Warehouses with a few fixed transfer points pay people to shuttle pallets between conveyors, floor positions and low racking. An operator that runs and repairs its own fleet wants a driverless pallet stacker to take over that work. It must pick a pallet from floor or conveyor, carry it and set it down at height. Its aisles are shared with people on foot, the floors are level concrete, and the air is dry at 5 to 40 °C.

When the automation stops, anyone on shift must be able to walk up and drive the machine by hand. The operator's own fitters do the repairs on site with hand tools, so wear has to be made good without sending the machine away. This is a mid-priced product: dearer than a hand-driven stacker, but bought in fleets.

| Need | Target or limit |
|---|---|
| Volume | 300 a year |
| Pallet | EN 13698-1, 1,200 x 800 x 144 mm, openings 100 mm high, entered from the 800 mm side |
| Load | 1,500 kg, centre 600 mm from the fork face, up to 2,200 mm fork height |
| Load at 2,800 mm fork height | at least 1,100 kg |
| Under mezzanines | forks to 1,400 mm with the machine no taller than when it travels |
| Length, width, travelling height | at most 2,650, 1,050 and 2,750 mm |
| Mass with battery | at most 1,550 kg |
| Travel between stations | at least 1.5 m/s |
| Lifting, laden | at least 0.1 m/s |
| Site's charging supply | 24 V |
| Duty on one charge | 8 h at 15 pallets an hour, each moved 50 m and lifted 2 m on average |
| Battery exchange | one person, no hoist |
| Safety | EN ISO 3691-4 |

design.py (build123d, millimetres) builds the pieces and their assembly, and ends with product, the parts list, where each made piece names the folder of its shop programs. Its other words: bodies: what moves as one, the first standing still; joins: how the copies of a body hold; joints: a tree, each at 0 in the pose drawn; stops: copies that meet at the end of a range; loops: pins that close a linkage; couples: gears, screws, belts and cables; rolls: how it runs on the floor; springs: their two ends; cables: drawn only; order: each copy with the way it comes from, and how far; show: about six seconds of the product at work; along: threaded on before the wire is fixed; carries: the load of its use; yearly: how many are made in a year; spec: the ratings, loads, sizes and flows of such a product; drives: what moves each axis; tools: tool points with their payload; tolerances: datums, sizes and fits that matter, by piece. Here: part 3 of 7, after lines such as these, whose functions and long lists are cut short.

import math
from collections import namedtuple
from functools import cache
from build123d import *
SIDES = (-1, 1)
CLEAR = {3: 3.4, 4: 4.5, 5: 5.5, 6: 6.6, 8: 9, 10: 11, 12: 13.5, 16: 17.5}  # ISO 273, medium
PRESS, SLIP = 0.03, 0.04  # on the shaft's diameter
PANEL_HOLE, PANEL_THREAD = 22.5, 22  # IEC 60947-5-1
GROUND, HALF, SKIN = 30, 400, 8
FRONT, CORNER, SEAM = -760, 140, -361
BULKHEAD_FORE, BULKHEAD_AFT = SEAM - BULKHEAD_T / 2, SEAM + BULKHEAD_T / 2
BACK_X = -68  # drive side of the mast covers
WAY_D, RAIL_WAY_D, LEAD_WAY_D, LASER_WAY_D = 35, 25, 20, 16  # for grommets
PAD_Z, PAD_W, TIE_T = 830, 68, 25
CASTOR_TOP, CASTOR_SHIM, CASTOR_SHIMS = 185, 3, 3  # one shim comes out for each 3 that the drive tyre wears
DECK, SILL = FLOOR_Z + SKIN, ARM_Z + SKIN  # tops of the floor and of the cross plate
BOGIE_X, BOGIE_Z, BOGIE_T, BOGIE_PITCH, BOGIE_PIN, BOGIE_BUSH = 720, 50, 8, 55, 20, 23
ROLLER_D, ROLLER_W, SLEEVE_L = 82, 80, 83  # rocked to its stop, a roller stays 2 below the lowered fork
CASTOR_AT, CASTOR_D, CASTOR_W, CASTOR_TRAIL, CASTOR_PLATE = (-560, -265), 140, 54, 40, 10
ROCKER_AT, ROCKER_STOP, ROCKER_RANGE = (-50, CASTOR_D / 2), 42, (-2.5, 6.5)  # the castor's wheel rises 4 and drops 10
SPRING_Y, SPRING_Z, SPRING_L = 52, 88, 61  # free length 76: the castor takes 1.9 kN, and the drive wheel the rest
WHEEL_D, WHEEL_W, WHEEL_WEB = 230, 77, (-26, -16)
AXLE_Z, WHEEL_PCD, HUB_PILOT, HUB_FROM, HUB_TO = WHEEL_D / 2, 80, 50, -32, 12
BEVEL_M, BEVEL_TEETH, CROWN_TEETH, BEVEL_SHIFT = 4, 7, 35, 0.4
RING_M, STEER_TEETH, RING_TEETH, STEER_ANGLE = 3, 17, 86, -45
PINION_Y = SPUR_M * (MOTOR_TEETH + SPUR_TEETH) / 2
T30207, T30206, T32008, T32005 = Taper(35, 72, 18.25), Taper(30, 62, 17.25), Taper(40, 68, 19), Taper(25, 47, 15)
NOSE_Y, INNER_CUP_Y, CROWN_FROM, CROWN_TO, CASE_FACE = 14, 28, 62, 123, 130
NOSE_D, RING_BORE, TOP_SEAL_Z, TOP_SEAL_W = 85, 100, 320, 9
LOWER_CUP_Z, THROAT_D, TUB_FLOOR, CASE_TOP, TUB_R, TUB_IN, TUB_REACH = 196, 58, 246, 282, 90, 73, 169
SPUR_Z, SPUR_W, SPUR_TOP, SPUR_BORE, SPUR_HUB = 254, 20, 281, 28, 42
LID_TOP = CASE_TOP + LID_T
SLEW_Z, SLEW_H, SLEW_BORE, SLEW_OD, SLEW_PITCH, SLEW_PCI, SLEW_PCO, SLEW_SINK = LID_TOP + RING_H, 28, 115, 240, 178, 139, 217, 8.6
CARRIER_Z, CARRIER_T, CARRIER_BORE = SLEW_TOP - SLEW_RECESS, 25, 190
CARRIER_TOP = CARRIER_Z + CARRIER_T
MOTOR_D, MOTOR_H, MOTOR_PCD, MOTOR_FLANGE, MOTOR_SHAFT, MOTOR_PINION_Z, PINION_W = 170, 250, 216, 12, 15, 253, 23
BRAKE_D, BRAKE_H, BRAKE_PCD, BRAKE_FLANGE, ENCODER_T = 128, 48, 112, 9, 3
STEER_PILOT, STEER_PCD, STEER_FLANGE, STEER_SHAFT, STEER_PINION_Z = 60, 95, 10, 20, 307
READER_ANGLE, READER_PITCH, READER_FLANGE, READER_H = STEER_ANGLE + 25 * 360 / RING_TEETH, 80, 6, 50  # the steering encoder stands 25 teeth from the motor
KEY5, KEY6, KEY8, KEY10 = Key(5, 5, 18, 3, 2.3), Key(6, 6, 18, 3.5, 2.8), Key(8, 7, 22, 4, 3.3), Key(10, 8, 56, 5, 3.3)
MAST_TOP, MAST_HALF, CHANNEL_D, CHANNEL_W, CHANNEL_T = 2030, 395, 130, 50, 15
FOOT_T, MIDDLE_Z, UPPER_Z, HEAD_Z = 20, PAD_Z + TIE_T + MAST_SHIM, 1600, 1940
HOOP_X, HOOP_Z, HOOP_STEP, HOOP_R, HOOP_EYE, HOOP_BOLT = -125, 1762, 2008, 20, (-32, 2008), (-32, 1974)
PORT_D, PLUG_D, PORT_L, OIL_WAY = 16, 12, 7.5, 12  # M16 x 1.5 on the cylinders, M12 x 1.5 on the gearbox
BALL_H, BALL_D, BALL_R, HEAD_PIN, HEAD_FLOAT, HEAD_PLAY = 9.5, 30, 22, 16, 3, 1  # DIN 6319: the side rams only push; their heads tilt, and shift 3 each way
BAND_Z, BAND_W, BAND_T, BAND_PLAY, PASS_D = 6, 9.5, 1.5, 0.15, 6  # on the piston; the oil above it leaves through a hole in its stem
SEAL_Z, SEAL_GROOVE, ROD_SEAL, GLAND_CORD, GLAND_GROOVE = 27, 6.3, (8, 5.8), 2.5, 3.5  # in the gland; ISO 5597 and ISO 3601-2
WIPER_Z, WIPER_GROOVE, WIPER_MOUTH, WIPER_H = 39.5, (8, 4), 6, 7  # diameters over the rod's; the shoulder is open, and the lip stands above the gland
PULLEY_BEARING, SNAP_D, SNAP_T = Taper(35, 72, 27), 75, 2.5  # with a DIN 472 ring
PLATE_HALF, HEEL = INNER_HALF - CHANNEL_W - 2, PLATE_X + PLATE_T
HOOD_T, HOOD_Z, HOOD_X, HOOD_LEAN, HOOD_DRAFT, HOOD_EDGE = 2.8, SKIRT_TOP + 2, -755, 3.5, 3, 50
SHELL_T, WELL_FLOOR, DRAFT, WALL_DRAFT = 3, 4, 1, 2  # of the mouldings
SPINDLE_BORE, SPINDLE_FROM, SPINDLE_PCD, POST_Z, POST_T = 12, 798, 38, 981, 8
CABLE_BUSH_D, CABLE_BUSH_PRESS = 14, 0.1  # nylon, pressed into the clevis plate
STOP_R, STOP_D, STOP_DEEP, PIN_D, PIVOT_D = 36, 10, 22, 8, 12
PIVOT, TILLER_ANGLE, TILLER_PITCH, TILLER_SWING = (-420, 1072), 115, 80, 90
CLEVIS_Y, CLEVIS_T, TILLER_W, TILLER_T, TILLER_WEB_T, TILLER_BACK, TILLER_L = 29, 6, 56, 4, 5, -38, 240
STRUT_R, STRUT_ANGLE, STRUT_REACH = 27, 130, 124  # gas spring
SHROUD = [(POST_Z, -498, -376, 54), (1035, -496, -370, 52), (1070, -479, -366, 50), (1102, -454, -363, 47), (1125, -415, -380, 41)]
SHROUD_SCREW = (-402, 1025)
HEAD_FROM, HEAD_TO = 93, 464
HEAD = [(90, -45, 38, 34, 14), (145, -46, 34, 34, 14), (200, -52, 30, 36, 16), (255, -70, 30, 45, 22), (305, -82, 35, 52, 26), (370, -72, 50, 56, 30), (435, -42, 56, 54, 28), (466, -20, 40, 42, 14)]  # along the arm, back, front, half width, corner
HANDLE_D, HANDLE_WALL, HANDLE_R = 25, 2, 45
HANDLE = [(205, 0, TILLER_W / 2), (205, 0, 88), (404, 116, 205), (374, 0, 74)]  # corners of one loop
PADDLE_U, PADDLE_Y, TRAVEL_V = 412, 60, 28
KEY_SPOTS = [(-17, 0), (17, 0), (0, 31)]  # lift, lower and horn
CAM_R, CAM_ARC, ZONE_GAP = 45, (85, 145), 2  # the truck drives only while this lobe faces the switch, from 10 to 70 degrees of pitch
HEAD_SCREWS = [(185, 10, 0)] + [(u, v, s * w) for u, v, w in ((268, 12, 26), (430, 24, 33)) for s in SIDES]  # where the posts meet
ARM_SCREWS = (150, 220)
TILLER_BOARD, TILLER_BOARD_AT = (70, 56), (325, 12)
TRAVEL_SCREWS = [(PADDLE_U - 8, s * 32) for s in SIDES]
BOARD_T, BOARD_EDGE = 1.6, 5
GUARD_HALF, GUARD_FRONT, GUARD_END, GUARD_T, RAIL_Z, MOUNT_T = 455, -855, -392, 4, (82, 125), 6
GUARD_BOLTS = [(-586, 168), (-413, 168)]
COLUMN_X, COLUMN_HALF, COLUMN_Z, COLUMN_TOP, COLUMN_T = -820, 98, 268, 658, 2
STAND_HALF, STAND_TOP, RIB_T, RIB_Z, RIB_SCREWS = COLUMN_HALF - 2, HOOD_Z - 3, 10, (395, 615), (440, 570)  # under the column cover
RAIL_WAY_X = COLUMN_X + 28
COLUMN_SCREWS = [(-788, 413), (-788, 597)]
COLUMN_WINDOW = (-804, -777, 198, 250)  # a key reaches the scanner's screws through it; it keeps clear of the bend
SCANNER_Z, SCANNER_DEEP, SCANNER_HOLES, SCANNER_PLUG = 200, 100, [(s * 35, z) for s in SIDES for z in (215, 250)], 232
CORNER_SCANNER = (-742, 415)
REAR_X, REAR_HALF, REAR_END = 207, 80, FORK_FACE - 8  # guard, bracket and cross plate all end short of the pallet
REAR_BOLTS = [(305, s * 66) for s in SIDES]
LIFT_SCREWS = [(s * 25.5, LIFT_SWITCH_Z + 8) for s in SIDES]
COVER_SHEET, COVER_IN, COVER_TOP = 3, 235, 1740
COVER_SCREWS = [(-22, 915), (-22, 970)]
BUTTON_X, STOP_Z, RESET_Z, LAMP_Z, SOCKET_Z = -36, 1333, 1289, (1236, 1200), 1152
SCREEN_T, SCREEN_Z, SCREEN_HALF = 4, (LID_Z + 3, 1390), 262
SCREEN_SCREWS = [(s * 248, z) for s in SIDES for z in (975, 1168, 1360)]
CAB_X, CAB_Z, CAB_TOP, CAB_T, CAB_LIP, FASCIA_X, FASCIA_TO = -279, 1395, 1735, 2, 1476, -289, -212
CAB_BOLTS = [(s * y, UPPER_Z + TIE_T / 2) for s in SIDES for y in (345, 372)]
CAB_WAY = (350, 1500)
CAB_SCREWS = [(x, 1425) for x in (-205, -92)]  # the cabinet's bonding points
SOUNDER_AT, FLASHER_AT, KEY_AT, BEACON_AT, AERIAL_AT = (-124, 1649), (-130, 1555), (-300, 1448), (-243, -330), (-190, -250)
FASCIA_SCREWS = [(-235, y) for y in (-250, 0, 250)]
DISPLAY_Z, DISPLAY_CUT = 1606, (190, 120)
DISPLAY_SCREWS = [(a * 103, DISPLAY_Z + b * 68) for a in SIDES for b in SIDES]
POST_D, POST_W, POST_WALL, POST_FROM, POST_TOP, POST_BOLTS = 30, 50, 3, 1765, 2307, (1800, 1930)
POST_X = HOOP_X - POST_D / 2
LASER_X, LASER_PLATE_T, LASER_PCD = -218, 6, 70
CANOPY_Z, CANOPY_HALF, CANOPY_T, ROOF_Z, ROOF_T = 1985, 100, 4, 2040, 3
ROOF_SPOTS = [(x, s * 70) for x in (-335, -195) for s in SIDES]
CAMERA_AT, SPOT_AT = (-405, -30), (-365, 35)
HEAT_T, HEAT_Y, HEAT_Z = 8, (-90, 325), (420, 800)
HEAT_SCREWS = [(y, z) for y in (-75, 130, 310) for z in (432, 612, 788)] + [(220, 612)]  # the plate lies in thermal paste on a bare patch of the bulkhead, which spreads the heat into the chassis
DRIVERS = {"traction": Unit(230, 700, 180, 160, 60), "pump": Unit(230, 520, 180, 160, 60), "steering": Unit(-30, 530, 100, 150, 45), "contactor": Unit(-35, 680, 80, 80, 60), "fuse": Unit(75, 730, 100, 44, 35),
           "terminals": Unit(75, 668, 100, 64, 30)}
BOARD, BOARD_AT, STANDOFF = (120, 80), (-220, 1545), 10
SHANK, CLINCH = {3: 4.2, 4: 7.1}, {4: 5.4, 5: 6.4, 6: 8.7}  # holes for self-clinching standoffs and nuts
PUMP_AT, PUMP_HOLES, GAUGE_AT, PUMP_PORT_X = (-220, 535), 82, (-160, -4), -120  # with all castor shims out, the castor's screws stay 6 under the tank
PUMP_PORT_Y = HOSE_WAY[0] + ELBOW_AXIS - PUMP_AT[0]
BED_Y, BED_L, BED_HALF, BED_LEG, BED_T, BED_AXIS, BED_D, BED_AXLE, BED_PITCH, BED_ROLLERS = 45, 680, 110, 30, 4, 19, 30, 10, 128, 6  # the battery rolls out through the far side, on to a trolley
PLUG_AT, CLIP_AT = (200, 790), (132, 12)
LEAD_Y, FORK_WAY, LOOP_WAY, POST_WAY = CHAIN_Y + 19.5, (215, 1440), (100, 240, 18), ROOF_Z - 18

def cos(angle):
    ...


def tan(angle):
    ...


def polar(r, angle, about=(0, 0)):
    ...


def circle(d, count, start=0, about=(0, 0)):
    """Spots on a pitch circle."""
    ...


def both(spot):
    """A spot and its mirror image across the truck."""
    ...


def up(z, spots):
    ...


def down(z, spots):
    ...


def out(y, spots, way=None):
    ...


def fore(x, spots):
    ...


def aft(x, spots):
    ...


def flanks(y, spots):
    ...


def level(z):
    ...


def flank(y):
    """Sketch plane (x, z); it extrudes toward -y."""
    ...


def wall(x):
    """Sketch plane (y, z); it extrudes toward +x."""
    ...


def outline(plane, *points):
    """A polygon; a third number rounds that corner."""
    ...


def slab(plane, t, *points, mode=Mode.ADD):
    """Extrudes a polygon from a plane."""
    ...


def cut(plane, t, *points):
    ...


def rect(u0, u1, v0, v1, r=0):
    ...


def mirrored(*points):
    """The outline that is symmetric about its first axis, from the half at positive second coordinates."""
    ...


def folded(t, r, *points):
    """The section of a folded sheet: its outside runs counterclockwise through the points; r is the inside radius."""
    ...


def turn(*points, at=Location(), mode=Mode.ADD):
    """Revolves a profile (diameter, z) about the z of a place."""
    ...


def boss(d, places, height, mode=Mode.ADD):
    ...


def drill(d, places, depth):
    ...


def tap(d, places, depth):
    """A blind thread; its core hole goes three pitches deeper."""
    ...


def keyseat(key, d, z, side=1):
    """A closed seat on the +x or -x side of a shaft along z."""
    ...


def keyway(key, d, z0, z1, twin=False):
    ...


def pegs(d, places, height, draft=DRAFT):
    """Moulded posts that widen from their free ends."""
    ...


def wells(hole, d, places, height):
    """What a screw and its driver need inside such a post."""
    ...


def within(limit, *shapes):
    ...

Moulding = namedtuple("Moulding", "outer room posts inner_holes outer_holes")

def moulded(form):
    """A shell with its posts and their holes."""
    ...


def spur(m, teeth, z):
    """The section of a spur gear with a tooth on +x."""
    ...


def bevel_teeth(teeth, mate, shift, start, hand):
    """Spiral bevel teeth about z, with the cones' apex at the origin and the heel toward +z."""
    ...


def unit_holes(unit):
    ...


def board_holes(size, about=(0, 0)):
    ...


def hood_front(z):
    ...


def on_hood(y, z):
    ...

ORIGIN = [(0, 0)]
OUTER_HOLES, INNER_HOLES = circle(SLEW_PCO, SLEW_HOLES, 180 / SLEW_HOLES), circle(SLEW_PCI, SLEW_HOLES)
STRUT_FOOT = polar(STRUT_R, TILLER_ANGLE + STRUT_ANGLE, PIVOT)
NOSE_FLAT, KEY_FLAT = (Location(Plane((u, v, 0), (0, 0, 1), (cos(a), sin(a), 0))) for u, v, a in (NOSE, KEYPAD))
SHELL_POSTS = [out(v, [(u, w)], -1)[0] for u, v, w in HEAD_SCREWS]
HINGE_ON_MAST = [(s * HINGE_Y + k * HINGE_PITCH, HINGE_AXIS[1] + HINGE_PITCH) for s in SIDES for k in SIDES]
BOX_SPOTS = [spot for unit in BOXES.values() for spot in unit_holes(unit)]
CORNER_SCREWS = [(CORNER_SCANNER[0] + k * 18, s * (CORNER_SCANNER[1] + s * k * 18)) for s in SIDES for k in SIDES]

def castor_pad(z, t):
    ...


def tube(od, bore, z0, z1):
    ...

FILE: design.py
@cache
def make_tiller_flank():
    with BuildPart() as plate:
        slab(Plane.XY, TILLER_T, (-12, TILLER_BACK), (TILLER_L, TILLER_BACK), (TILLER_L, 18), (90, 18), (30, 37, 20), (-29, 37, 18), (-29, -4, 10), (-12, -24))
        with BuildSketch():  # the cam for the zone switch
            Circle(CAM_R)
            Polygon((0, 0), *[polar(2 * CAM_R, a) for a in CAM_ARC], align=None, mode=Mode.INTERSECT)
        extrude(amount=TILLER_T)
        with BuildSketch():  # the ends of this slot stop the tiller
            SlotArc(Edge.make_three_point_arc(*[polar(STRUT_R, STRUT_ANGLE - a) for a in (0.5, TILLER_PITCH / 2, TILLER_PITCH - 0.5)]), PIN_D + 0.5)
        extrude(amount=TILLER_T, mode=Mode.SUBTRACT)
        drill(20.2, up(TILLER_T, ORIGIN), TILLER_T)
        drill(PIN_D, up(TILLER_T, [(STRUT_REACH, 0)]), TILLER_T)
    return plate.part


@cache
def make_tiller_web():
    with BuildPart() as web:
        half = TILLER_W / 2 - TILLER_T
        slab(flank(TILLER_BACK + TILLER_WEB_T), TILLER_WEB_T, *rect(-12, TILLER_L, -half, half))
        drill(16, out(TILLER_BACK, [(HEAD_SCREWS[0][0], 0)]), TILLER_WEB_T)
        drill(5, out(TILLER_BACK, [(u, 0) for u in ARM_SCREWS]), TILLER_WEB_T)
    return web.part


@cache
def make_pivot_boss():
    with BuildPart() as sleeve:
        half = CLEVIS_Y - 0.2
        turn((14, -half, 0.5), (20, -half), (20, half), (14, half, 0.5))
    return sleeve.part


def shroud_body(inset):
    """The near half; it is open below."""
    sections, foot, top = [], POST_Z - 2 * bool(inset), SHROUD[-1][0] - inset
    for z, x0, x1, half in SHROUD:
        lean, r = half * tan(WALL_DRAFT) + inset, min(30, (x1 - x0) / 2 - 5) - inset
        sections.append(outline(level(foot if z == POST_Z else min(z, top)), (x0 + inset, -0.2), (x0 + lean, inset - half, r), (x1 - lean, inset - half, r), (x1 - inset, -0.2)))
    with BuildPart() as body:
        loft(sections)
        slab(wall(-520), 200, (0, top), (-60, top - 60 * tan(1)), (-60, foot + 57 * tan(1)), (-3, foot), (0, foot), mode=Mode.INTERSECT)
    return body.part

@cache
def shroud_form():
    inner, screw = shroud_body(SHELL_T), out(-CLEVIS_Y - CLEVIS_T, [SHROUD_SCREW])
    with BuildPart() as room:
        add(inner)
        notch = outline(flank(-0.2), (-520, 1001), (PIVOT[0] + 1, 1001), (PIVOT[0] + 51, PIVOT[1] + 4), (PIVOT[0] + 16, 1140), (-520, 1140))  # the arm swings through here
        extrude(notch, amount=CLEVIS_Y + 0.3, dir=(0, -1, 0), taper=WALL_DRAFT)
    keepers = pegs(4, out(-CLEVIS_Y - CLEVIS_T - 0.5, [PIVOT, STRUT_FOOT]), 25)  # they keep the two pins in the clevis
    return Moulding(shroud_body(0), room.part, within(shroud_body(1), pegs(15, screw, 25), keepers), [], [wells(CLEAR[5], 10, screw, 25)])


@cache
def make_near_shroud():
    return moulded(shroud_form())


@cache
def make_far_shroud():
    near = make_near_shroud()
    with BuildPart() as shroud:
        add(mirror(near, Plane.XZ, mode=Mode.PRIVATE))
    return shroud.part


def handle_corners():
    return [(u, v, -w) for u, v, w in HANDLE] + HANDLE[::-1]


@cache
def make_handle():
    with BuildPart() as handle:
        with BuildLine() as path:
            FilletPolyline(*handle_corners(), radius=HANDLE_R)
        with BuildSketch(Plane(handle_corners()[0], z_dir=(0, 0, 1))):
            Circle(HANDLE_D / 2)
            Circle(HANDLE_D / 2 - HANDLE_WALL, mode=Mode.SUBTRACT)
        sweep(path=path.line)
    return handle.part


@cache
def head_body(side, inset):
    """The front (1) or back half (-1) of the tiller head, with the flat for the belly button or the keys; it is open toward the arm."""
    sections, foot, top = [], HEAD_FROM - 2 * bool(inset), HEAD_TO - inset
    for u, back, front, half, r in HEAD:
        depth = (front if side > 0 else -back) - inset
        wide, narrow = half - inset, half - inset - depth * tan(WALL_DRAFT)
        sections.append(outline(wall(u), *mirrored((0, wide), (side * depth, narrow, r - inset))))
    with BuildPart() as body:
        loft(sections)
        slab(level(-70), 140, (foot, 0), (top, 0), (top, side * 2), (top - 88 * tan(WALL_DRAFT), side * 90), (foot + 90 * tan(1), side * 90), mode=Mode.INTERSECT)
        drill(220, [(NOSE_FLAT if side > 0 else KEY_FLAT) * Pos(0, 0, 40)], 40 + inset)
    return body.part


def head_room(side):
    inner = head_body(side, SHELL_T)
    with BuildPart() as room:
        add(inner)
        boss(9, up(-70, [(PADDLE_U, 0)]), 140)
        boss(HANDLE_D + 0.6, up(-70, [HANDLE[0][:2], HANDLE[-1][:2]]), 140)
    return room.part


@cache
def front_shell_form():
    shell = [at * Rot(180, 0, 0) for at in SHELL_POSTS]
    small = out(TILLER_BOARD_AT[1], board_holes(TILLER_BOARD, (TILLER_BOARD_AT[0], 0))) + out(TRAVEL_V, TRAVEL_SCREWS)
    holes = within(head_body(1, SHELL_T + 0.5), pegs(2.9, shell, 29, -0.55), pegs(2.4, small, 24, -0.55))
    return Moulding(head_body(1, 0), head_room(1), within(head_body(1, 1), pegs(7, shell, 50), pegs(6, small, 50)), [holes], [])


@cache
def back_shell_form():
    web = out(TILLER_BACK, [(u, 0) for u in ARM_SCREWS])
    tall, limit = pegs(12, SHELL_POSTS, 105), head_body(-1, 1)
    with BuildPart() as reach:  # the tall posts stand over the parting
        add(limit)
        slab(flank(30), 30, *rect(HEAD_FROM, HEAD_TO, -60, 60))
    return Moulding(head_body(-1, 0), head_room(-1), within(reach.part, tall, pegs(15, web, 30)), [], [wells(3.8, 7.8, SHELL_POSTS, 105), wells(CLEAR[5], 10, web, 30)])


@cache
def make_front_shell():
    raw = moulded(front_shell_form())
    with BuildPart() as shell:
        add(raw)
        drill(PANEL_HOLE, [NOSE_FLAT], SHELL_T + 1)
    return shell.part


@cache
def make_back_shell():
    raw = moulded(back_shell_form())
    with BuildPart() as shell:
        add(raw)
        drill(PANEL_HOLE, [KEY_FLAT * at for at in up(0, KEY_SPOTS)], SHELL_T + 1)
    return shell.part


def circuit_board(size):
    with BuildPart() as board:
        slab(Plane.XY, BOARD_T, *rect(-size[0] / 2, size[0] / 2, -size[1] / 2, size[1] / 2))
        drill(3.2, up(BOARD_T, board_holes(size)), BOARD_T)
    return board.part


@cache
def make_tiller_board():
    return circuit_board(TILLER_BOARD)


@cache
def make_interface_board():
    return circuit_board(BOARD)


# ---- Scanner guards

def guard_rail(z):
    """A rail round the skirt."""
    slab(level(z), SKIN, *mirrored((GUARD_END, GUARD_HALF, 20), (GUARD_FRONT, GUARD_HALF, 100)))
    cut(level(z), SKIN, *mirrored((GUARD_END + 1, HALF + MOUNT_T), (FRONT - MOUNT_T, HALF + MOUNT_T, CORNER + MOUNT_T)))


@cache
def make_lower_rail():
    with BuildPart() as rail:
        guard_rail(RAIL_Z[0])
        drill(32, up(RAIL_Z[0] + SKIN, both(CORNER_SCANNER)), SKIN)
        drill(CLEAR[4], up(RAIL_Z[0] + SKIN, CORNER_SCREWS), SKIN)
    return rail.part


@cache
def make_upper_rail():
    with BuildPart() as rail:
        guard_rail(RAIL_Z[1])
        for s in SIDES:  # open to the side, for the corner scanner
            cut(level(RAIL_Z[1]), SKIN, *rect(CORNER_SCANNER[0] - 26, CORNER_SCANNER[0] + 26, s * (CORNER_SCANNER[1] - 26), s * (GUARD_HALF + 10), 4))
        drill(RAIL_WAY_D, up(RAIL_Z[1] + SKIN, [(RAIL_WAY_X, 0)]), SKIN)
    return rail.part


@cache
def make_guard_mount():
    with BuildPart() as plate:
        slab(flank(MOUNT_T / 2), MOUNT_T, *rect(FRONT + CORNER + 4, GUARD_END, 45, 190, 8))
        drill(CLEAR[8], out(MOUNT_T / 2, GUARD_BOLTS), MOUNT_T)
    return plate.part


@cache
def make_guard_nose():
    with BuildPart() as nose:
        tip = COLUMN_X - SCANNER_DEEP
        slab(level(37), 113, *folded(GUARD_T, 2 * GUARD_T, (GUARD_FRONT, 60), (tip, 60), (tip, -60), (GUARD_FRONT, -60)))
    return nose.part


@cache
def make_sensor_column():
    with BuildPart() as column:
        foot, back = RAIL_Z[1] + SKIN, FRONT - MOUNT_T - 4
        slab(level(foot), STAND_TOP - foot, *folded(GUARD_T, GUARD_T, (back, STAND_HALF), (COLUMN_X, STAND_HALF), (COLUMN_X, -STAND_HALF), (back, -STAND_HALF)))
        drill(CLEAR[5], fore(COLUMN_X, SCANNER_HOLES), GUARD_T)
        drill(24, fore(COLUMN_X, [(0, SCANNER_PLUG)]), GUARD_T)
        cut(flank(STAND_HALF + GUARD_T), 2 * (STAND_HALF + GUARD_T), *rect(*COLUMN_WINDOW, 3))
    return column.part


@cache
def make_column_cover():
    with BuildPart() as cover:
        x, half, top = COLUMN_X - COLUMN_T, COLUMN_HALF + COLUMN_T, COLUMN_TOP - 3 * COLUMN_T
        hood = hood_front(top) - 2
        slab(level(COLUMN_Z), top - COLUMN_Z, *folded(COLUMN_T, COLUMN_T, (hood, half), (x, half), (x, -half), (hood, -half)))
        cut(flank(half), 2 * half, (FRONT - 2, COLUMN_Z), (hood, COLUMN_Z), (hood, top), (HOOD_X - 2, HOOD_Z + 2), (FRONT - 2, HOOD_Z + 2))
        slab(flank(half - 3 * COLUMN_T), 2 * half - 6 * COLUMN_T, *folded(COLUMN_T, COLUMN_T, (hood, COLUMN_TOP), (x, COLUMN_TOP), (x, top - 10)))
        cut(wall(x), COLUMN_T, *rect(-54, 54, COLUMN_Z - 10, 306, 4))  # clears the scanner
        drill(CLEAR[6], flanks(half, COLUMN_SCREWS), COLUMN_T)
    return cover.part


@cache
def make_column_rib():  # it holds the column cover on the hood
    with BuildPart() as rib:
        (low, top), nose = RIB_Z, COLUMN_SCREWS[0][0] - 12
        slab(flank(RIB_T / 2), RIB_T, (nose, low, 6), (hood_front(low), low), (hood_front(top), top), (nose, top, 6))
        cut(flank(RIB_T / 2), RIB_T, *rect(nose - 20, nose + 28, low + 36, top - 36, 10))
        drill(6, out(RIB_T / 2, COLUMN_SCREWS), RIB_T)
        tap(6, [on_hood(0, z) * Rot(180, 0, 0) for z in RIB_SCREWS], 14)
    return rib.part


@cache
def make_rear_bracket():
    with BuildPart() as bracket:
        foot = SILL
        slab(flank(REAR_HALF), 2 * REAR_HALF, *folded(GUARD_T, GUARD_T, (REAR_X - GUARD_T, 285), (REAR_X - GUARD_T, foot), (REAR_END, foot)))
        drill(CLEAR[8], up(foot + GUARD_T, REAR_BOLTS), GUARD_T)
        drill(CLEAR[5], aft(REAR_X, SCANNER_HOLES), GUARD_T)
        drill(24, aft(REAR_X, [(0, SCANNER_PLUG)]), GUARD_T)
        drill(4, aft(REAR_X, LIFT_SCREWS), GUARD_T)
    return bracket.part


@cache
def make_rear_guard():
    with BuildPart() as side:
        foot, tip = SILL, REAR_END
        slab(flank(MOUNT_T / 2), MOUNT_T, (HEEL + 4, foot), (tip, foot), (tip, 122, 8), (226, 132, 22), (226, 185, 22), (tip, 185, 5), (tip, 274, 10), (200, 297), (190, 324, 6), (170, 324, 6), (HEEL + 4, 290))
    return side.part


# ---- Mast covers, cabinet and post

@cache
def make_near_mast_cover():
    with BuildPart() as cover:
        foot = MIDDLE_Z + TIE_T
        slab(level(foot), COVER_TOP - foot, *folded(COVER_SHEET, COVER_SHEET, (BACK_X, -COVER_IN), (BACK_X, -MAST_HALF), (-1, -MAST_HALF)))
        drill(CLEAR[6], out(-MAST_HALF, COVER_SCREWS), COVER_SHEET)
        drill(PANEL_HOLE, out(-MAST_HALF, [(BUTTON_X, z) for z in (STOP_Z, RESET_Z, *LAMP_Z, SOCKET_Z)]), COVER_SHEET)
        drill(CLEAR[8], fore(BACK_X, CAB_BOLTS[:2]), COVER_SHEET)
        drill(WAY_D, fore(BACK_X, [(-CAB_WAY[0], CAB_WAY[1])]), COVER_SHEET)
        drill(CLINCH[5], fore(BACK_X, SCREEN_SCREWS[:3] + HINGE_ON_MAST[:2]), COVER_SHEET)
    return cover.part


@cache
def make_far_mast_cover():
    near = make_near_mast_cover()
    with BuildPart() as cover:
        add(mirror(near, Plane.XZ, mode=Mode.PRIVATE))
    return cover.part


@cache
def make_mast_screen():
    with BuildPart() as screen:
        slab(wall(BACK_X - SCREEN_T), SCREEN_T, *rect(-SCREEN_HALF, SCREEN_HALF, *SCREEN_Z, 10))
        drill(7, aft(BACK_X, SCREEN_SCREWS), SCREEN_T)
    return screen.part


@cache
def make_cabinet_shell():
    with BuildPart() as shell:
        half = MAST_HALF - CAB_T
        slab(flank(half), 2 * half, *folded(CAB_T, CAB_T, (CAB_X, CAB_LIP + 10), (CAB_X, CAB_Z), (BACK_X, CAB_Z), (BACK_X, CAB_TOP), (CAB_X, CAB_TOP)))
        drill(CLEAR[8], aft(BACK_X, CAB_BOLTS), CAB_T)
        drill(WAY_D, aft(BACK_X, [(s * CAB_WAY[0], CAB_WAY[1]) for s in SIDES]), CAB_T)
        drill(LEAD_WAY_D, aft(BACK_X, [(s * FORK_WAY[0], FORK_WAY[1]) for s in SIDES]), CAB_T)
        drill(SHANK[4], aft(BACK_X, BOX_SPOTS), CAB_T)
        drill(SHANK[3], aft(BACK_X, board_holes(BOARD, BOARD_AT)), CAB_T)
        drill(CLINCH[4], up(CAB_TOP, FASCIA_SCREWS), CAB_T)
        drill(PANEL_HOLE, up(CAB_TOP, [BEACON_AT, AERIAL_AT]) + fore(CAB_X, [KEY_AT]), CAB_T)
        drill(WAY_D, up(CAB_TOP, [(POST_X, 0)]), CAB_T)
    return shell.part


@cache
def make_cabinet_side():
    with BuildPart() as side:
        slab(flank(CAB_T / 2), CAB_T, *rect(CAB_X, BACK_X, CAB_Z, CAB_TOP, 2 * CAB_T))
        drill(PANEL_HOLE, out(CAB_T / 2, [SOUNDER_AT, FLASHER_AT]), CAB_T)
        drill(CLINCH[5], out(CAB_T / 2, CAB_SCREWS), CAB_T)
    return side.part


@cache
def make_fascia():
    with BuildPart() as fascia:
        half, top = MAST_HALF + CAB_T + 0.5, CAB_TOP + CAB_T
        slab(level(CAB_LIP), top - 3 * CAB_T - CAB_LIP, *folded(CAB_T, CAB_T, (FASCIA_TO, half), (FASCIA_X, half), (FASCIA_X, -half), (FASCIA_TO, -half)))
        slab(flank(half - 3 * CAB_T), 2 * half - 6 * CAB_T, *folded(CAB_T, CAB_T, (FASCIA_TO, top), (FASCIA_X, top), (FASCIA_X, top - 20)))
        cut(level(CAB_TOP), CAB_T, *rect(BEACON_AT[0] - 17, FASCIA_TO + 20, BEACON_AT[1] - 17, BEACON_AT[1] + 17, 15))
        cut(wall(FASCIA_X), CAB_T, *rect(-DISPLAY_CUT[0] / 2, DISPLAY_CUT[0] / 2, DISPLAY_Z - DISPLAY_CUT[1] / 2, DISPLAY_Z + DISPLAY_CUT[1] / 2, 3))
        drill(CLEAR[4], up(top, FASCIA_SCREWS) + fore(FASCIA_X, DISPLAY_SCREWS), CAB_T)
    return fascia.part


@cache
def make_laser_post():
    with BuildPart() as post:
        with BuildSketch(level(POST_FROM)):
            RectangleRounded(POST_D, POST_W, 2 * POST_WALL)
            RectangleRounded(POST_D - 2 * POST_WALL, POST_W - 2 * POST_WALL, POST_WALL, mode=Mode.SUBTRACT)
        extrude(amount=POST_TOP - POST_FROM)
        drill(CLEAR[8], fore(-POST_D / 2, [(0, z) for z in POST_BOLTS]), POST_D)
        drill(15, fore(-POST_D / 2, [(0, z) for z in POST_BOLTS]), POST_WALL)  # the bolts' heads pass through
        drill(LEAD_WAY_D, fore(-POST_D / 2, [(0, POST_WAY)]), POST_WALL)
    return post.part


@cache
def make_laser_plate():
    with BuildPart() as plate:
        slab(level(POST_TOP), LASER_PLATE_T, *mirrored((HOOP_X + 4, 32, 5), (LASER_X, 60, 30), (-296, 40, 20)))
        drill(LASER_WAY_D, up(POST_TOP + LASER_PLATE_T, [(POST_X, 0)]), LASER_PLATE_T)
        drill(CLEAR[6], up(POST_TOP + LASER_PLATE_T, circle(LASER_PCD, 3, 180, (LASER_X, 0))), LASER_PLATE_T)
    return plate.part


@cache
def make_canopy_bracket():
    with BuildPart() as bracket:
        half, nose, low = CANOPY_HALF, -353, 1862
        slab(wall(nose), HOOP_X - nose, *folded(CANOPY_T, CANOPY_T, (half, low), (half, CANOPY_Z), (-half, CANOPY_Z), (-half, low)))
        cut(flank(half), 2 * half, (nose, low), (HOOP_X - 15, low), (nose, 1920))
        slab(level(CANOPY_Z - CANOPY_T), CANOPY_T, *mirrored((nose, half - 3 * CANOPY_T), (-430, 65, 12)))
        cut(level(CANOPY_Z - CANOPY_T), CANOPY_T, *rect(HOOP_X - POST_D, HOOP_X, -POST_W / 2 - 0.2, POST_W / 2 + 0.2))
        drill(CLINCH[6], up(CANOPY_Z, ROOF_SPOTS), CANOPY_T)
        drill(PANEL_HOLE, up(CANOPY_Z, [CAMERA_AT, SPOT_AT]), CANOPY_T)
    return bracket.part


@cache
def make_canopy_roof():
    with BuildPart() as roof:
        half, top = CANOPY_HALF + 10, ROOF_Z + ROOF_T
        slab(wall(-433), 433 + HOOP_X - POST_D - 2, *folded(ROOF_T, ROOF_T, (half, top - 20), (half, top), (-half, top), (-half, top - 20)))
        drill(CLEAR[6], up(top, ROOF_SPOTS), ROOF_T)
    return roof.part


@cache
def make_heat_plate():
    with BuildPart() as plate:
        slab(wall(BULKHEAD_FORE - HEAT_T), HEAT_T, *rect(*HEAT_Y, *HEAT_Z, 6))
        drill(CLEAR[8], aft(BULKHEAD_FORE, HEAT_SCREWS), HEAT_T)
        drill(5, aft(BULKHEAD_FORE, [spot for unit in DRIVERS.values() for spot in unit_holes(unit)]), HEAT_T)
    return plate.part


# ---- Standard parts

def hexagon(across, z0, z1, mode=Mode.ADD):
    slab(level(z0), z1 - z0, *circle(across / cos(30), 6), mode=mode)


@cache
def cap_screw(d, length):  # ISO 4762
    head, key = {3: (5.5, 2.5), 4: (7, 3), 5: (8.5, 4), 6: (10, 5), 8: (13, 6), 10: (16, 8), 12: (18, 10), 16: (24, 14)}[d]
    with BuildPart() as screw:
        turn((0, -length), (d, -length, 0.5), (d, 0), (head, 0), (head, d, 0.1 * d), (0, d))
        hexagon(key, 0.45 * d, d, Mode.SUBTRACT)
    return screw.part


@cache
def button_screw(d, length):  # ISO 7380
    head, high, key = {4: (7.6, 2.2, 2.5), 5: (9.5, 2.75, 3), 6: (10.5, 3.3, 4), 10: (17.5, 5.5, 6)}[d]
    with BuildPart() as screw:
        turn((0, -length), (d, -length, 0.5), (d, 0), (head, 0), (head, 0.15 * high), (0.88 * head, 0.45 * high), (0.68 * head, 0.78 * high), (0.42 * head, high), (0, high))
        hexagon(key, 0.35 * high, high, Mode.SUBTRACT)
    return screw.part


@cache
def sunk_screw(d, length):  # ISO 10642
    with BuildPart() as screw:
        turn((0, -length), (d, -length, 0.5), (d, -0.62 * d), (2.24 * d, 0), (0, 0))
        hexagon(0.6 * d, -0.36 * d, 0, Mode.SUBTRACT)
    return screw.part


@cache
def tapping_screw(d, length):  # ISO 7049
    with BuildPart() as screw:
        turn((0, -length), (d, -length, 0.3 * d), (d, 0), (1.93 * d, 0), (1.93 * d, 0.72 * d, 0.3 * d), (0, 0.72 * d))
        for w, h in ((0.5 * d, 0.1 * d), (0.1 * d, 0.5 * d)):
            cut(level(0.3 * d), d, *rect(-w, w, -h, h))
    return screw.part


@cache
def nut(d):  # ISO 4032
    across, high = {6: (10, 5.2), 12: (18, 10.8)}[d]
    with BuildPart() as blank_nut:
        hexagon(across, 0, high)
        drill(d, up(high, ORIGIN), high)
    return blank_nut.part


@cache
def make_lock_nut():  # ISO 7040, M5
    with BuildPart() as lock:
        hexagon(8, 0, 4.7)
        turn((0, 4.7), (7.5, 4.7), (6.4, 6.2), (0, 6.2))
        drill(5, up(6.2, ORIGIN), 6.2)
    return lock.part


@cache
def make_laser_stud():  # DIN 976, M6 x 35
    with BuildPart() as rod:
        turn((0, -35), (6, -35, 0.5), (6, 0, 0.5), (0, 0))
    return rod.part


BALL_DROP = 5.3 - math.sqrt(BALL_R ** 2 - (HEAD_PIN / 2 + 0.5) ** 2)  # the centre of the ball, below the washer


@cache
def make_ball_washer():  # DIN 6319 C
    with BuildPart() as washer:
        with Locations((0, 0, BALL_DROP)):
            Sphere(BALL_R)
        boss(BALL_D, up(0, ORIGIN), BALL_H, Mode.INTERSECT)
        drill(HEAD_PIN + 1, up(BALL_H, ORIGIN), BALL_H)
    return washer.part


@cache
def make_ball_seat():  # DIN 6319 D, with its cone of 120 degrees on that ball
    with BuildPart() as seat:
        apex, bore, low = BALL_DROP + BALL_R / cos(30), HEAD_PIN + 3, BALL_H - 6.2
        turn((bore, apex - bore / 2 * tan(30)), (2 * (apex - low) / tan(30), low), (BALL_D, low), (BALL_D, BALL_H), (bore, BALL_H))
    return seat.part


@cache
def make_set_screw():  # ISO 4026, M4 x 5
    with BuildPart() as screw:
        turn((0, -5), (4, -5, 0.5), (4, 0), (0, 0))
        hexagon(2, -2, 0, Mode.SUBTRACT)
    return screw.part


@cache
def clinch_nut(d):
    od, high = {4: (7.9, 2), 5: (8.7, 2), 6: (11, 4)}[d]
    with BuildPart() as clinch:
        turn((d, -0.9), (CLINCH[d], -0.9), (CLINCH[d], 0), (od, 0), (od, high), (d, high))
    return clinch.part


@cache
def o_ring(bore, cord):
    with BuildPart() as seal:
        Torus((bore + cord) / 2, cord / 2)
    return seal.part


@cache
def make_snap_ring():  # DIN 472
    with BuildPart() as snap:
        turn((SNAP_D - 11, 0), (SNAP_D, 0), (SNAP_D, SNAP_T), (SNAP_D - 11, SNAP_T))
        cut(Plane.XY, SNAP_T, *rect(0, SNAP_D, -7, 7))
    return snap.part


@cache
def make_cable_clip():
    """Its screw stands on the origin."""
    with BuildPart() as clip:
        eye = [(-CLIP_AT[1], 6)]
        slab(wall(-5), 10, (6, 0), (6, 2), (-8, 2), (-8, 6), (-16, 6), (-16, 0))
        boss(8, aft(-5, eye), 10)
        drill(5.2, aft(5, eye), 10)
        drill(CLEAR[5], up(2, ORIGIN), 2)
    return clip.part


@cache
def make_cable_bush():
    """It lines the hole in the tiller's foot; z = 0 under its flange."""
    with BuildPart() as bush:
        od, length = CABLE_BUSH_D + CABLE_BUSH_PRESS, 2 * POST_T
        turn((SPINDLE_BORE, -length), (od, -length, 0.3), (od, 0), (CABLE_BUSH_D + 6, 0), (CABLE_BUSH_D + 6, 1), (SPINDLE_BORE, 1, 0.5))
    return bush.part


@cache
def ring(bore, od, high):
    """Washers, sleeves, bushes and bearing rings."""
    return tube(od, bore, 0, high)


@cache
def dowel(d, length):  # ISO 2338
    with BuildPart() as pin:
        turn((0, 0), (d, 0, 0.5), (d, length, 0.5), (0, length))
    return pin.part


@cache
def circlip(groove, t):  # DIN 471
    with BuildPart() as clip:
        with BuildSketch():
            with Locations((-0.03 * groove, 0)):
                Circle(0.61 * groove)
            with Locations((0.58 * groove, 0)):
                RectangleRounded(0.26 * groove, 0.4 * groove, 0.08 * groove)
            Circle(groove / 2, mode=Mode.SUBTRACT)
            Rectangle(groove, 0.08 * groove, align=(Align.MIN, Align.CENTER), mode=Mode.SUBTRACT)
        extrude(amount=t)
    return clip.part


@cache
def parallel_key(key):
    """Its underside lies on x = 0; it runs along z."""
    with BuildPart() as bar:
        with BuildSketch(wall(0)):
            SlotOverall(key.length, key.w, rotation=90)
        extrude(amount=key.h)
    return bar.part


@cache
def lip_seal(bore, od, high, flare=0):
    """Rod seals and shaft seals; the groove opens toward -z, and the free lips flare."""
    third = (od - bore) / 3
    with BuildPart() as seal:
        turn((bore - flare, 0), (bore - flare + third, 0), ((bore + od) / 2, high / 2), (od + flare - third, 0), (od + flare, 0), (od, high), (bore, high))
    return seal.part


def rod_seal(ram):
    return lip_seal(ram.rod, ram.rod + ROD_SEAL[0], ROD_SEAL[1], 1)


@cache
def rod_wiper(ram):
    """Its foot snaps into the groove; its lip leans in and presses on the rod."""
    with BuildPart() as wiper:
        rod, (wide, high) = ram.rod, WIPER_GROOVE
        turn((rod + 2, 0), (rod + wide, 0), (rod + wide, high), (rod + WIPER_MOUTH - 0.5, high), (rod + 1, WIPER_H), (rod - 0.5, WIPER_H), (rod + 2, high - 1))
    return wiper.part


def gland_ring(ram):
    return o_ring(ram.thread - GLAND_CORD - 0.5, GLAND_CORD)


def guide_band(ram):
    return ring(ram.bore - BAND_PLAY - 2 * BAND_T, ram.bore - BAND_PLAY, BAND_W)


@cache
def grommet(d, t):
    """It is pushed in until its tapered lip snaps out behind the panel."""
    with BuildPart() as rubber:
        turn((d - 6, 2.5, 1), (d + 6, 2.5, 1), (d + 6, 0), (d, 0), (d, -t), (d + 2, -t), (d - 2, -t - 3), (d - 6, -t - 3))
    return rubber.part


def raceway(size, z, outer):
    """The diameter of a taper bearing's raceway at height z above the cup's back."""
    mid, roller = (size.bore + size.od) / 2, (size.od - size.bore) * 0.235
    return mid + (roller if outer else -roller) + 2 * (z - size.width / 2) * tan(13)


@cache
def taper_cup(size):
    high = 0.8 * size.width
    with BuildPart() as cup:
        turn((raceway(size, 0, True) + 0.1, 0), (size.od, 0, 1), (size.od, high), (raceway(size, high, True) + 0.1, high))
    return cup.part


@cache
def taper_cone(size):
    """The inner ring with its rollers."""
    low, high, roller = 0.2 * size.width, 0.8 * size.width, (size.od - size.bore) * 0.235 * cos(13)
    a, b = raceway(size, low, False) + 0.6, raceway(size, high, False) + 0.6
    with BuildPart() as cone:
        turn((size.bore, 1.5), (a + 2, 1.5), (a + 2, low), (a, low), (b, high), (b + roller * 0.7, high), (b + roller * 0.7, size.width), (size.bore, size.width, 0.5))
        with Locations(*[Rot(0, 0, 24 * k) * Pos((size.bore + size.od) / 4, 0, size.width / 2) * Rot(0, 13, 0) for k in range(15)]):
            Cylinder(roller / 2, 0.56 * size.width)
    return cone.part


def ridge(d, mid, rollers):
    return [(d, mid - 9), (d + 8, mid - 8), (d + 8, mid + 8), (d, mid + 9)] if rollers else [(d, mid - 4), (d + 8, mid), (d, mid + 4)]


@cache
def inner_ring(size, rollers=False):
    edge = size.bore + 0.32 * (size.od - size.bore)
    with BuildPart() as race:
        turn((size.bore, 0, 0.5), (edge, 0), *ridge(edge, size.width / 2, rollers), (edge, size.width), (size.bore, size.width, 0.5))
    return race.part


@cache
def outer_ring(size, rollers=False):
    edge = size.bore + 0.32 * (size.od - size.bore) + 0.1
    with BuildPart() as race:
        turn((edge, 0.3), (edge + 8, 0.3), (edge + 8, 0), (size.od, 0, 1), (size.od, size.width, 1), (edge + 8, size.width), (edge + 8, size.width - 0.3), (edge, size.width - 0.3), *ridge(edge, size.width / 2, rollers)[::-1])
    return race.part


@cache
def make_slewing_outer():
    with BuildPart() as race:
        d, mid = SLEW_PITCH + 0.1, SLEW_H / 2
        turn((d, 0), (SLEW_OD, 0, 1.4), (SLEW_OD, SLEW_H, 1.4), (d, SLEW_H), (d, mid + 8), (d + 16, mid), (d, mid - 8))
        drill(CLEAR[8], down(0, OUTER_HOLES), SLEW_H)
        drill(14, down(0, OUTER_HOLES), SLEW_SINK)
    return race.part


@cache
def make_slewing_inner():
    with BuildPart() as race:
        d, mid = SLEW_PITCH, SLEW_H / 2
        turn((SLEW_BORE, 0, 1.4), (d, 0), (d, mid - 8), (d + 16, mid), (d, mid + 8), (d, SLEW_H), (SLEW_BORE, SLEW_H, 1.4))
        drill(CLEAR[8], up(SLEW_H, INNER_HOLES), SLEW_H)
        drill(14, up(SLEW_H, INNER_HOLES), SLEW_SINK)
    return race.part


# ---- Bought units: wheels

@cache
def tyre(d, w, bore):
    with BuildPart() as tread:
        turn((bore, -w / 2), (d, -w / 2, 3), (d, w / 2, 3), (bore, w / 2))
    return tread.part


@cache
def wheel_core(d, w):
    """A steel core with the outer rings of two ball bearings."""
    with BuildPart() as hub:
        turn((28.1, -w / 2 + 1), (47, -w / 2 + 1), (47, -w / 2), (d, -w / 2), (d, w / 2), (47, w / 2), (47, w / 2 - 1), (28.1, w / 2 - 1), (28.1, w / 2 - 5), (34.1, w / 2 - 8), (28.1, w / 2 - 11), (28.1, w / 2 - 15), (40, w / 2 - 15),
             (40, 15 - w / 2), (28.1, 15 - w / 2), (28.1, 11 - w / 2), (34.1, 8 - w / 2), (28.1, 5 - w / 2))
    return hub.part


def wheel_sleeve(bore, length, w, at=Location()):
    """The inner rings of those bearings and their spacer."""
    turn(*mirrored((bore, length / 2), (28, length / 2), (28, w / 2 - 5), (34, w / 2 - 8), (28, w / 2 - 11)), at=at)


@cache
def make_roller_sleeve():
    with BuildPart() as sleeve:
        wheel_sleeve(BOGIE_PIN, SLEEVE_L, ROLLER_W)
    return sleeve.part


@cache
def make_drive_rim():
    with BuildPart() as rim:
        a, (y0, y1) = WHEEL_W / 2, WHEEL_WEB
        turn((HUB_PILOT, y0), (168, y0, 4), (174, -a), (190, -a), (190, a), (176, a), (170, y1, 6), (HUB_PILOT, y1, 1))
        drill(CLEAR[10], down(y0, circle(WHEEL_PCD, 5)), y1 - y0)
    return rim.part


@cache
def make_castor_plate():
    with BuildPart() as plate:
        low = CASTOR_TOP - CASTOR_PLATE
        castor_pad(low, CASTOR_PLATE)
        turn((0, low), (50, low), (50, low - 8), (58, low - 12), (50, low - 16), (50, low - 20), (0, low - 20))
    return plate.part

@cache
def make_castor_fork():
    """The swivel head, with the rocker's pivot, its stop bar and the springs' upper seats."""
    low, roof, half, (x, z) = CASTOR_TOP - CASTOR_PLATE, SPRING_Z + SPRING_L, CASTOR_W / 2 + 8.5, ROCKER_AT
    with BuildPart() as fork:
        turn((50.1, low - 0.1), (92, low - 0.1), (92, roof), (50.1, roof), (50.1, low - 16), (58.1, low - 12), (50.1, low - 8))
        slab(level(roof), 5, *rect(x - 16, CASTOR_TRAIL + 18, -SPRING_Y - 18, SPRING_Y + 18, 16))
        for y in (-half, half + 6):
            slab(flank(y), 6, (x - 16, roof), (10, roof), (x + 16, z - 16, 12), (x - 16, z - 16, 12))
        boss(16, out(-half, [ROCKER_AT], 1), 2 * half)
        boss(12, out(-half, [(x, z + ROCKER_STOP)], 1), 2 * half)
        boss(20, down(roof, both((CASTOR_TRAIL, SPRING_Y))), 8)
    return fork.part


@cache
def make_castor_rocker():
    half, (x, z), tail = CASTOR_W / 2 + 2, ROCKER_AT, CASTOR_TRAIL + 18
    with BuildPart() as rocker:
        for s, y in ((-1, -half), (1, half + 6)):
            slab(flank(y), 6, (x - 18, z - 16, 12), (tail, z - 16, 12), (tail, SPRING_Z), (x + 16, SPRING_Z), (x + 16, z + ROCKER_STOP + 14, 8), (x - 18, z + ROCKER_STOP + 14, 8))
            slab(level(SPRING_Z - 6), 6, *rect(CASTOR_TRAIL - 18, tail, s * half, s * (SPRING_Y + 18)))
        boss(20, up(SPRING_Z, both((CASTOR_TRAIL, SPRING_Y))), 8)
        boss(24, out(-half, [ROCKER_AT], 1), 2 * half)
        drill(16.1, out(half + 6, [ROCKER_AT]), 2 * half + 12)
        with BuildSketch(Plane.XZ):  # the ends of this slot stop the rocker
            SlotArc(Edge.make_three_point_arc(*[polar(ROCKER_STOP, 90 + a, ROCKER_AT) for a in (ROCKER_RANGE[0] + 0.1, 0, ROCKER_RANGE[1] - 0.1)]), 12.2)
        extrude(amount=half + 6, both=True, mode=Mode.SUBTRACT)
        wheel_sleeve(0, 2 * half, CASTOR_W, Pos(CASTOR_TRAIL, 0, z) * Rot(90, 0, 0))
    return rocker.part


@cache
def make_bed_axle():
    """With the inner rings of its two bearings."""
    with BuildPart() as axle:
        end, collar = BED_HALF + BED_T, BED_HALF - 0.2
        turn(*mirrored((BED_AXLE, collar - 12), (14, collar - 12), (14, collar - 9), (18, collar - 7), (14, collar - 5), (14, collar), (BED_AXLE, collar), (BED_AXLE, end, 0.5), (0, end)))
    return axle.part


@cache
def make_bed_roller():
    with BuildPart() as shell:
        end, collar = BED_HALF - 2, BED_HALF - 0.2
        turn(*mirrored((BED_D - 4, collar - 12), (14.1, collar - 12), (14.1, collar - 9), (18.1, collar - 7), (14.1, collar - 5), (14.1, end), (BED_D, end, 1)))
    return shell.part


# ---- Bought units: drives

@cache
def make_bevel_pinion():
    """In the gearbox's frame, about the pinion's own axis."""
    teeth, top = bevel_teeth(BEVEL_TEETH, CROWN_TEETH, BEVEL_SHIFT, 90, 1), SPUR_TOP + T32005.width - 1.5
    with BuildPart() as shaft:
        with Locations((0, 0, AXLE_Z)):
            add(teeth)
        seat, collar = T32008.bore + 0.02, LOWER_CUP_Z + T32008.width
        turn((0, AXLE_Z + 49), (16, AXLE_Z + 49), (23.5, AXLE_Z + 72), (34, AXLE_Z + 76), (34, LOWER_CUP_Z), (seat, LOWER_CUP_Z, 1), (seat, collar), (47, collar), (47, SPUR_Z), (SPUR_BORE - SLIP, SPUR_Z), (SPUR_BORE - SLIP, SPUR_TOP, 0.5),
             (T32005.bore + 0.02, SPUR_TOP), (T32005.bore + 0.02, top, 1), (0, top))
        keyseat(KEY8, SPUR_BORE, (SPUR_Z + SPUR_TOP) / 2)
    return shaft.part


@cache
def make_crown_wheel():
    teeth = bevel_teeth(CROWN_TEETH, BEVEL_TEETH, -BEVEL_SHIFT, -90 + 180 / CROWN_TEETH, -1)
    with BuildPart() as wheel:
        with Locations((0, 0, PINION_Y)):
            add(teeth)
        turn((35, CROWN_FROM, 0.5), (56, CROWN_FROM, 1), (60, 102), (88, 102), (94, PINION_Y + 13.3), (139, PINION_Y + 19.6), (139, 117, 2), (60, 117), (44, CROWN_TO), (35, CROWN_TO, 0.5))
        keyway(KEY10, 35, CROWN_FROM, CROWN_TO)
    return wheel.part


@cache
def make_motor_stator():
    base, top, nose = CARRIER_TOP, CARRIER_TOP + MOTOR_H, LID_TOP + 10
    with BuildPart() as motor:
        turn((25.1, nose), (NOSE_D, nose, 2), (NOSE_D, nose + 23), (96, base - 6), (CARRIER_BORE - 0.1, base - 6, 1), (CARRIER_BORE - 0.1, base), (198, base), (198, base + MOTOR_FLANGE), (MOTOR_D - 12, base + MOTOR_FLANGE + 6), (MOTOR_D - 12, top - 26),
             (MOTOR_D, top - 26), (MOTOR_D, top, 5), (25.1, top), (25.1, top - 20), (134, top - 20), (134, top - 50), (91, top - 50), (91, base + 55), (134, base + 55), (134, base + 20), (60, base + 20), (60, nose + 20), (25.1, nose + 20))
        with BuildSketch(level(base + 30)):  # cooling fins
            with PolarLocations(MOTOR_D / 2 - 4, 24):
                Rectangle(8, 4)
        extrude(amount=MOTOR_H - 56)
        with BuildSketch(level(base)):
            with PolarLocations(MOTOR_PCD / 2 - 6, 4):
                SlotOverall(36, 24)
        extrude(amount=MOTOR_FLANGE)
        drill(CLEAR[8], up(base + MOTOR_FLANGE, circle(MOTOR_PCD, 4)), MOTOR_FLANGE)
        slab(level(top - 60), 40, *rect(50, 92, 50, 92, 6))  # terminal block
        drill(6, up(top, circle(BRAKE_PCD, 3)), 16)
    return motor.part


@cache
def make_motor_rotor():
    base, top, nose, low = CARRIER_TOP, CARRIER_TOP + MOTOR_H, LID_TOP + 10, MOTOR_PINION_Z
    with BuildPart() as rotor:
        d, brake = MOTOR_SHAFT - SLIP, top + BRAKE_FLANGE
        turn((0, low - 3), (d, low - 3, 0.5), (d, low - 1.1), (14.3, low - 1.1), (14.3, low), (d, low), (d, low + PINION_W), (25, low + PINION_W), (25, nose + 20.1), (34, nose + 20.1), (34, base + 50), (90, base + 50),
             (90, top - 45), (34, top - 45), (34, top - 20.1), (25, top - 20.1), (25, brake), (20, brake), (20, brake + BRAKE_H + 10, 1), (0, brake + BRAKE_H + 10))
        keyseat(KEY5, MOTOR_SHAFT, low + PINION_W / 2)
        keyseat(KEY6, 20, brake + 11)
    return rotor.part


@cache
def make_brake_body():
    with BuildPart() as body:
        turn((35, 9.3), (BRAKE_D - 1, 9.3), (BRAKE_D - 1, 16), (BRAKE_D, 16), (BRAKE_D, BRAKE_H, 1.3), (35, BRAKE_H))
        boss(10, up(0, circle(BRAKE_PCD, 3)), 10)
        drill(6.4, up(BRAKE_H, circle(BRAKE_PCD, 3)), BRAKE_H)
    return body.part


@cache
def make_brake_flange():  # the steel face that the disc is pressed on
    with BuildPart() as flange:
        turn((55, -BRAKE_FLANGE), (BRAKE_D - 1, -BRAKE_FLANGE, 0.5), (BRAKE_D - 1, 0, 0.5), (55, 0))
        drill(6.4, up(0, circle(BRAKE_PCD, 3)), BRAKE_FLANGE)
    return flange.part


@cache
def make_brake_disc():
    with BuildPart() as disc:
        turn((20, 0.1), (100, 0.1), (100, 9.1), (34, 9.1), (34, 22), (20, 22))
        keyway(KEY6, 20, 0, 22)
    return disc.part


@cache
def make_motor_encoder():
    with BuildPart() as encoder:
        turn((21, 0), (BRAKE_D - 2, 0), (BRAKE_D - 2, ENCODER_T), (58, ENCODER_T), (58, 28, 2), (0, 28), (0, 12), (21, 12))
        boss(14, aft(26, [(0, 16)]), 16)
        drill(6.4, up(ENCODER_T, circle(BRAKE_PCD, 3)), ENCODER_T)
    return encoder.part


@cache
def make_steering_motor():
    base = CARRIER_TOP
    with BuildPart() as motor:
        turn((25.1, base - 25), (STEER_PILOT - 0.1, base - 25, 1), (STEER_PILOT - 0.1, base), (72, base), (72, base + 85), (78, base + 85), (78, base + 230, 3), (60, base + 230), (60, base + 262, 3), (0, base + 262),
             (0, base + 30.1), (45, base + 30.1), (45, base - 0.1), (25.1, base - 0.1))
        with BuildSketch(level(base)):
            RectangleRounded(82, 82, 7, rotation=45)
            Circle(30, mode=Mode.SUBTRACT)
        extrude(amount=STEER_FLANGE)
        drill(CLEAR[6], up(base + STEER_FLANGE, circle(STEER_PCD, 4)), STEER_FLANGE)
    return motor.part


@cache
def make_steering_shaft():
    low, d = STEER_PINION_Z, STEER_SHAFT - SLIP
    with BuildPart() as shaft:
        turn((0, low - 3.5), (d, low - 3.5, 0.5), (d, low - 1.3), (19, low - 1.3), (19, low), (d, low), (d, low + PINION_W), (25, low + PINION_W), (25, CARRIER_TOP), (44, CARRIER_TOP), (44, CARRIER_TOP + 30), (0, CARRIER_TOP + 30))
        keyseat(KEY6, STEER_SHAFT, low + PINION_W / 2)
    return shaft.part


@cache
def make_steering_encoder():
    base = CARRIER_TOP
    with BuildPart() as encoder:
        with BuildSketch(level(base)):
            SlotOverall(READER_PITCH + 16, 20, rotation=90)
            Circle(STEER_PILOT / 2 + 3)
            Circle(20, mode=Mode.SUBTRACT)
        extrude(amount=READER_FLANGE)
        turn((10.1, base - 15), (STEER_PILOT - 0.1, base - 15, 1), (STEER_PILOT - 0.1, base), (58, base), (58, base + READER_H, 2), (0, base + READER_H), (0, base + 12.1), (20.1, base + 12.1), (20.1, base - 0.1), (10.1, base - 0.1))
        drill(CLEAR[6], up(base + READER_FLANGE, circle(READER_PITCH, 2, 90)), READER_FLANGE)
    return encoder.part


@cache
def make_encoder_pinion():
    with BuildPart() as pinion:
        extrude(spur(RING_M, STEER_TEETH, STEER_PINION_Z), amount=PINION_W, dir=(0, 0, 1))
        turn((0, STEER_PINION_Z), (10, STEER_PINION_Z), (10, CARRIER_TOP), (20, CARRIER_TOP), (20, CARRIER_TOP + 12), (0, CARRIER_TOP + 12))
    return pinion.part


@cache
def make_pump_block():
    """Valve block with the motor above it; the origin lies on its mounting face."""
    with BuildPart() as unit:
        slab(level(-22), 44, *rect(-160, 0, -65, 65, 3))
        turn((0, 22), (128, 22), (128, 150), (132, 150), (132, 215, 8), (0, 215), at=Pos(-95, 0, 0))
        boss(110, up(-42, [(-95, 0)]), 20)  # the tank's spigot
        boss(60, up(-110, [(-95, 0)]), 68)  # gear pump
        boss(16, up(-290, [(-95, 0)]), 180)  # suction pipe
        boss(36, fore(-160, [(30, 0)]), 50)  # lowering valve
        boss(20, fore(-160, [(-30, 0)]), 30)  # relief valve
        boss(24, out(-65, [(PUMP_PORT_X, 0)]), -65 - PUMP_PORT_Y)  # the pressure port's extension reaches past the tank
        drill(PORT_D, out(PUMP_PORT_Y, [(PUMP_PORT_X, 0)]), 12)
        drill(10, aft(0, [(s * PUMP_HOLES / 2, 0) for s in SIDES]), 22)
        drill(PLUG_D, fore(GAUGE_AT[0], [(GAUGE_AT[1], 0)]), 14)
    return unit.part


@cache
def make_pressure_sensor():
    with BuildPart() as sensor:
        hexagon(19, 0, 8)
        turn((0, -10), (PLUG_D, -10, 1), (PLUG_D, 8), (19, 8), (19, 42, 2), (12, 42), (12, 54), (0, 54))
    return sensor.part


@cache
def make_oil_tank():
    with BuildPart() as tank:
        slab(level(-315), 265, *rect(-175, -15, -120, 120))
        fillet(tank.edges(), 20)
        boss(120, up(-50, [(-95, 0)]), 28)
        boss(36, up(-50, [(-95, 88)]), 22)  # breather cap
        cut(level(-311), 257, *rect(-165, -25, -110, 110, 14))
        drill(110, up(-22, [(-95, 0)]), 40)
    return tank.part
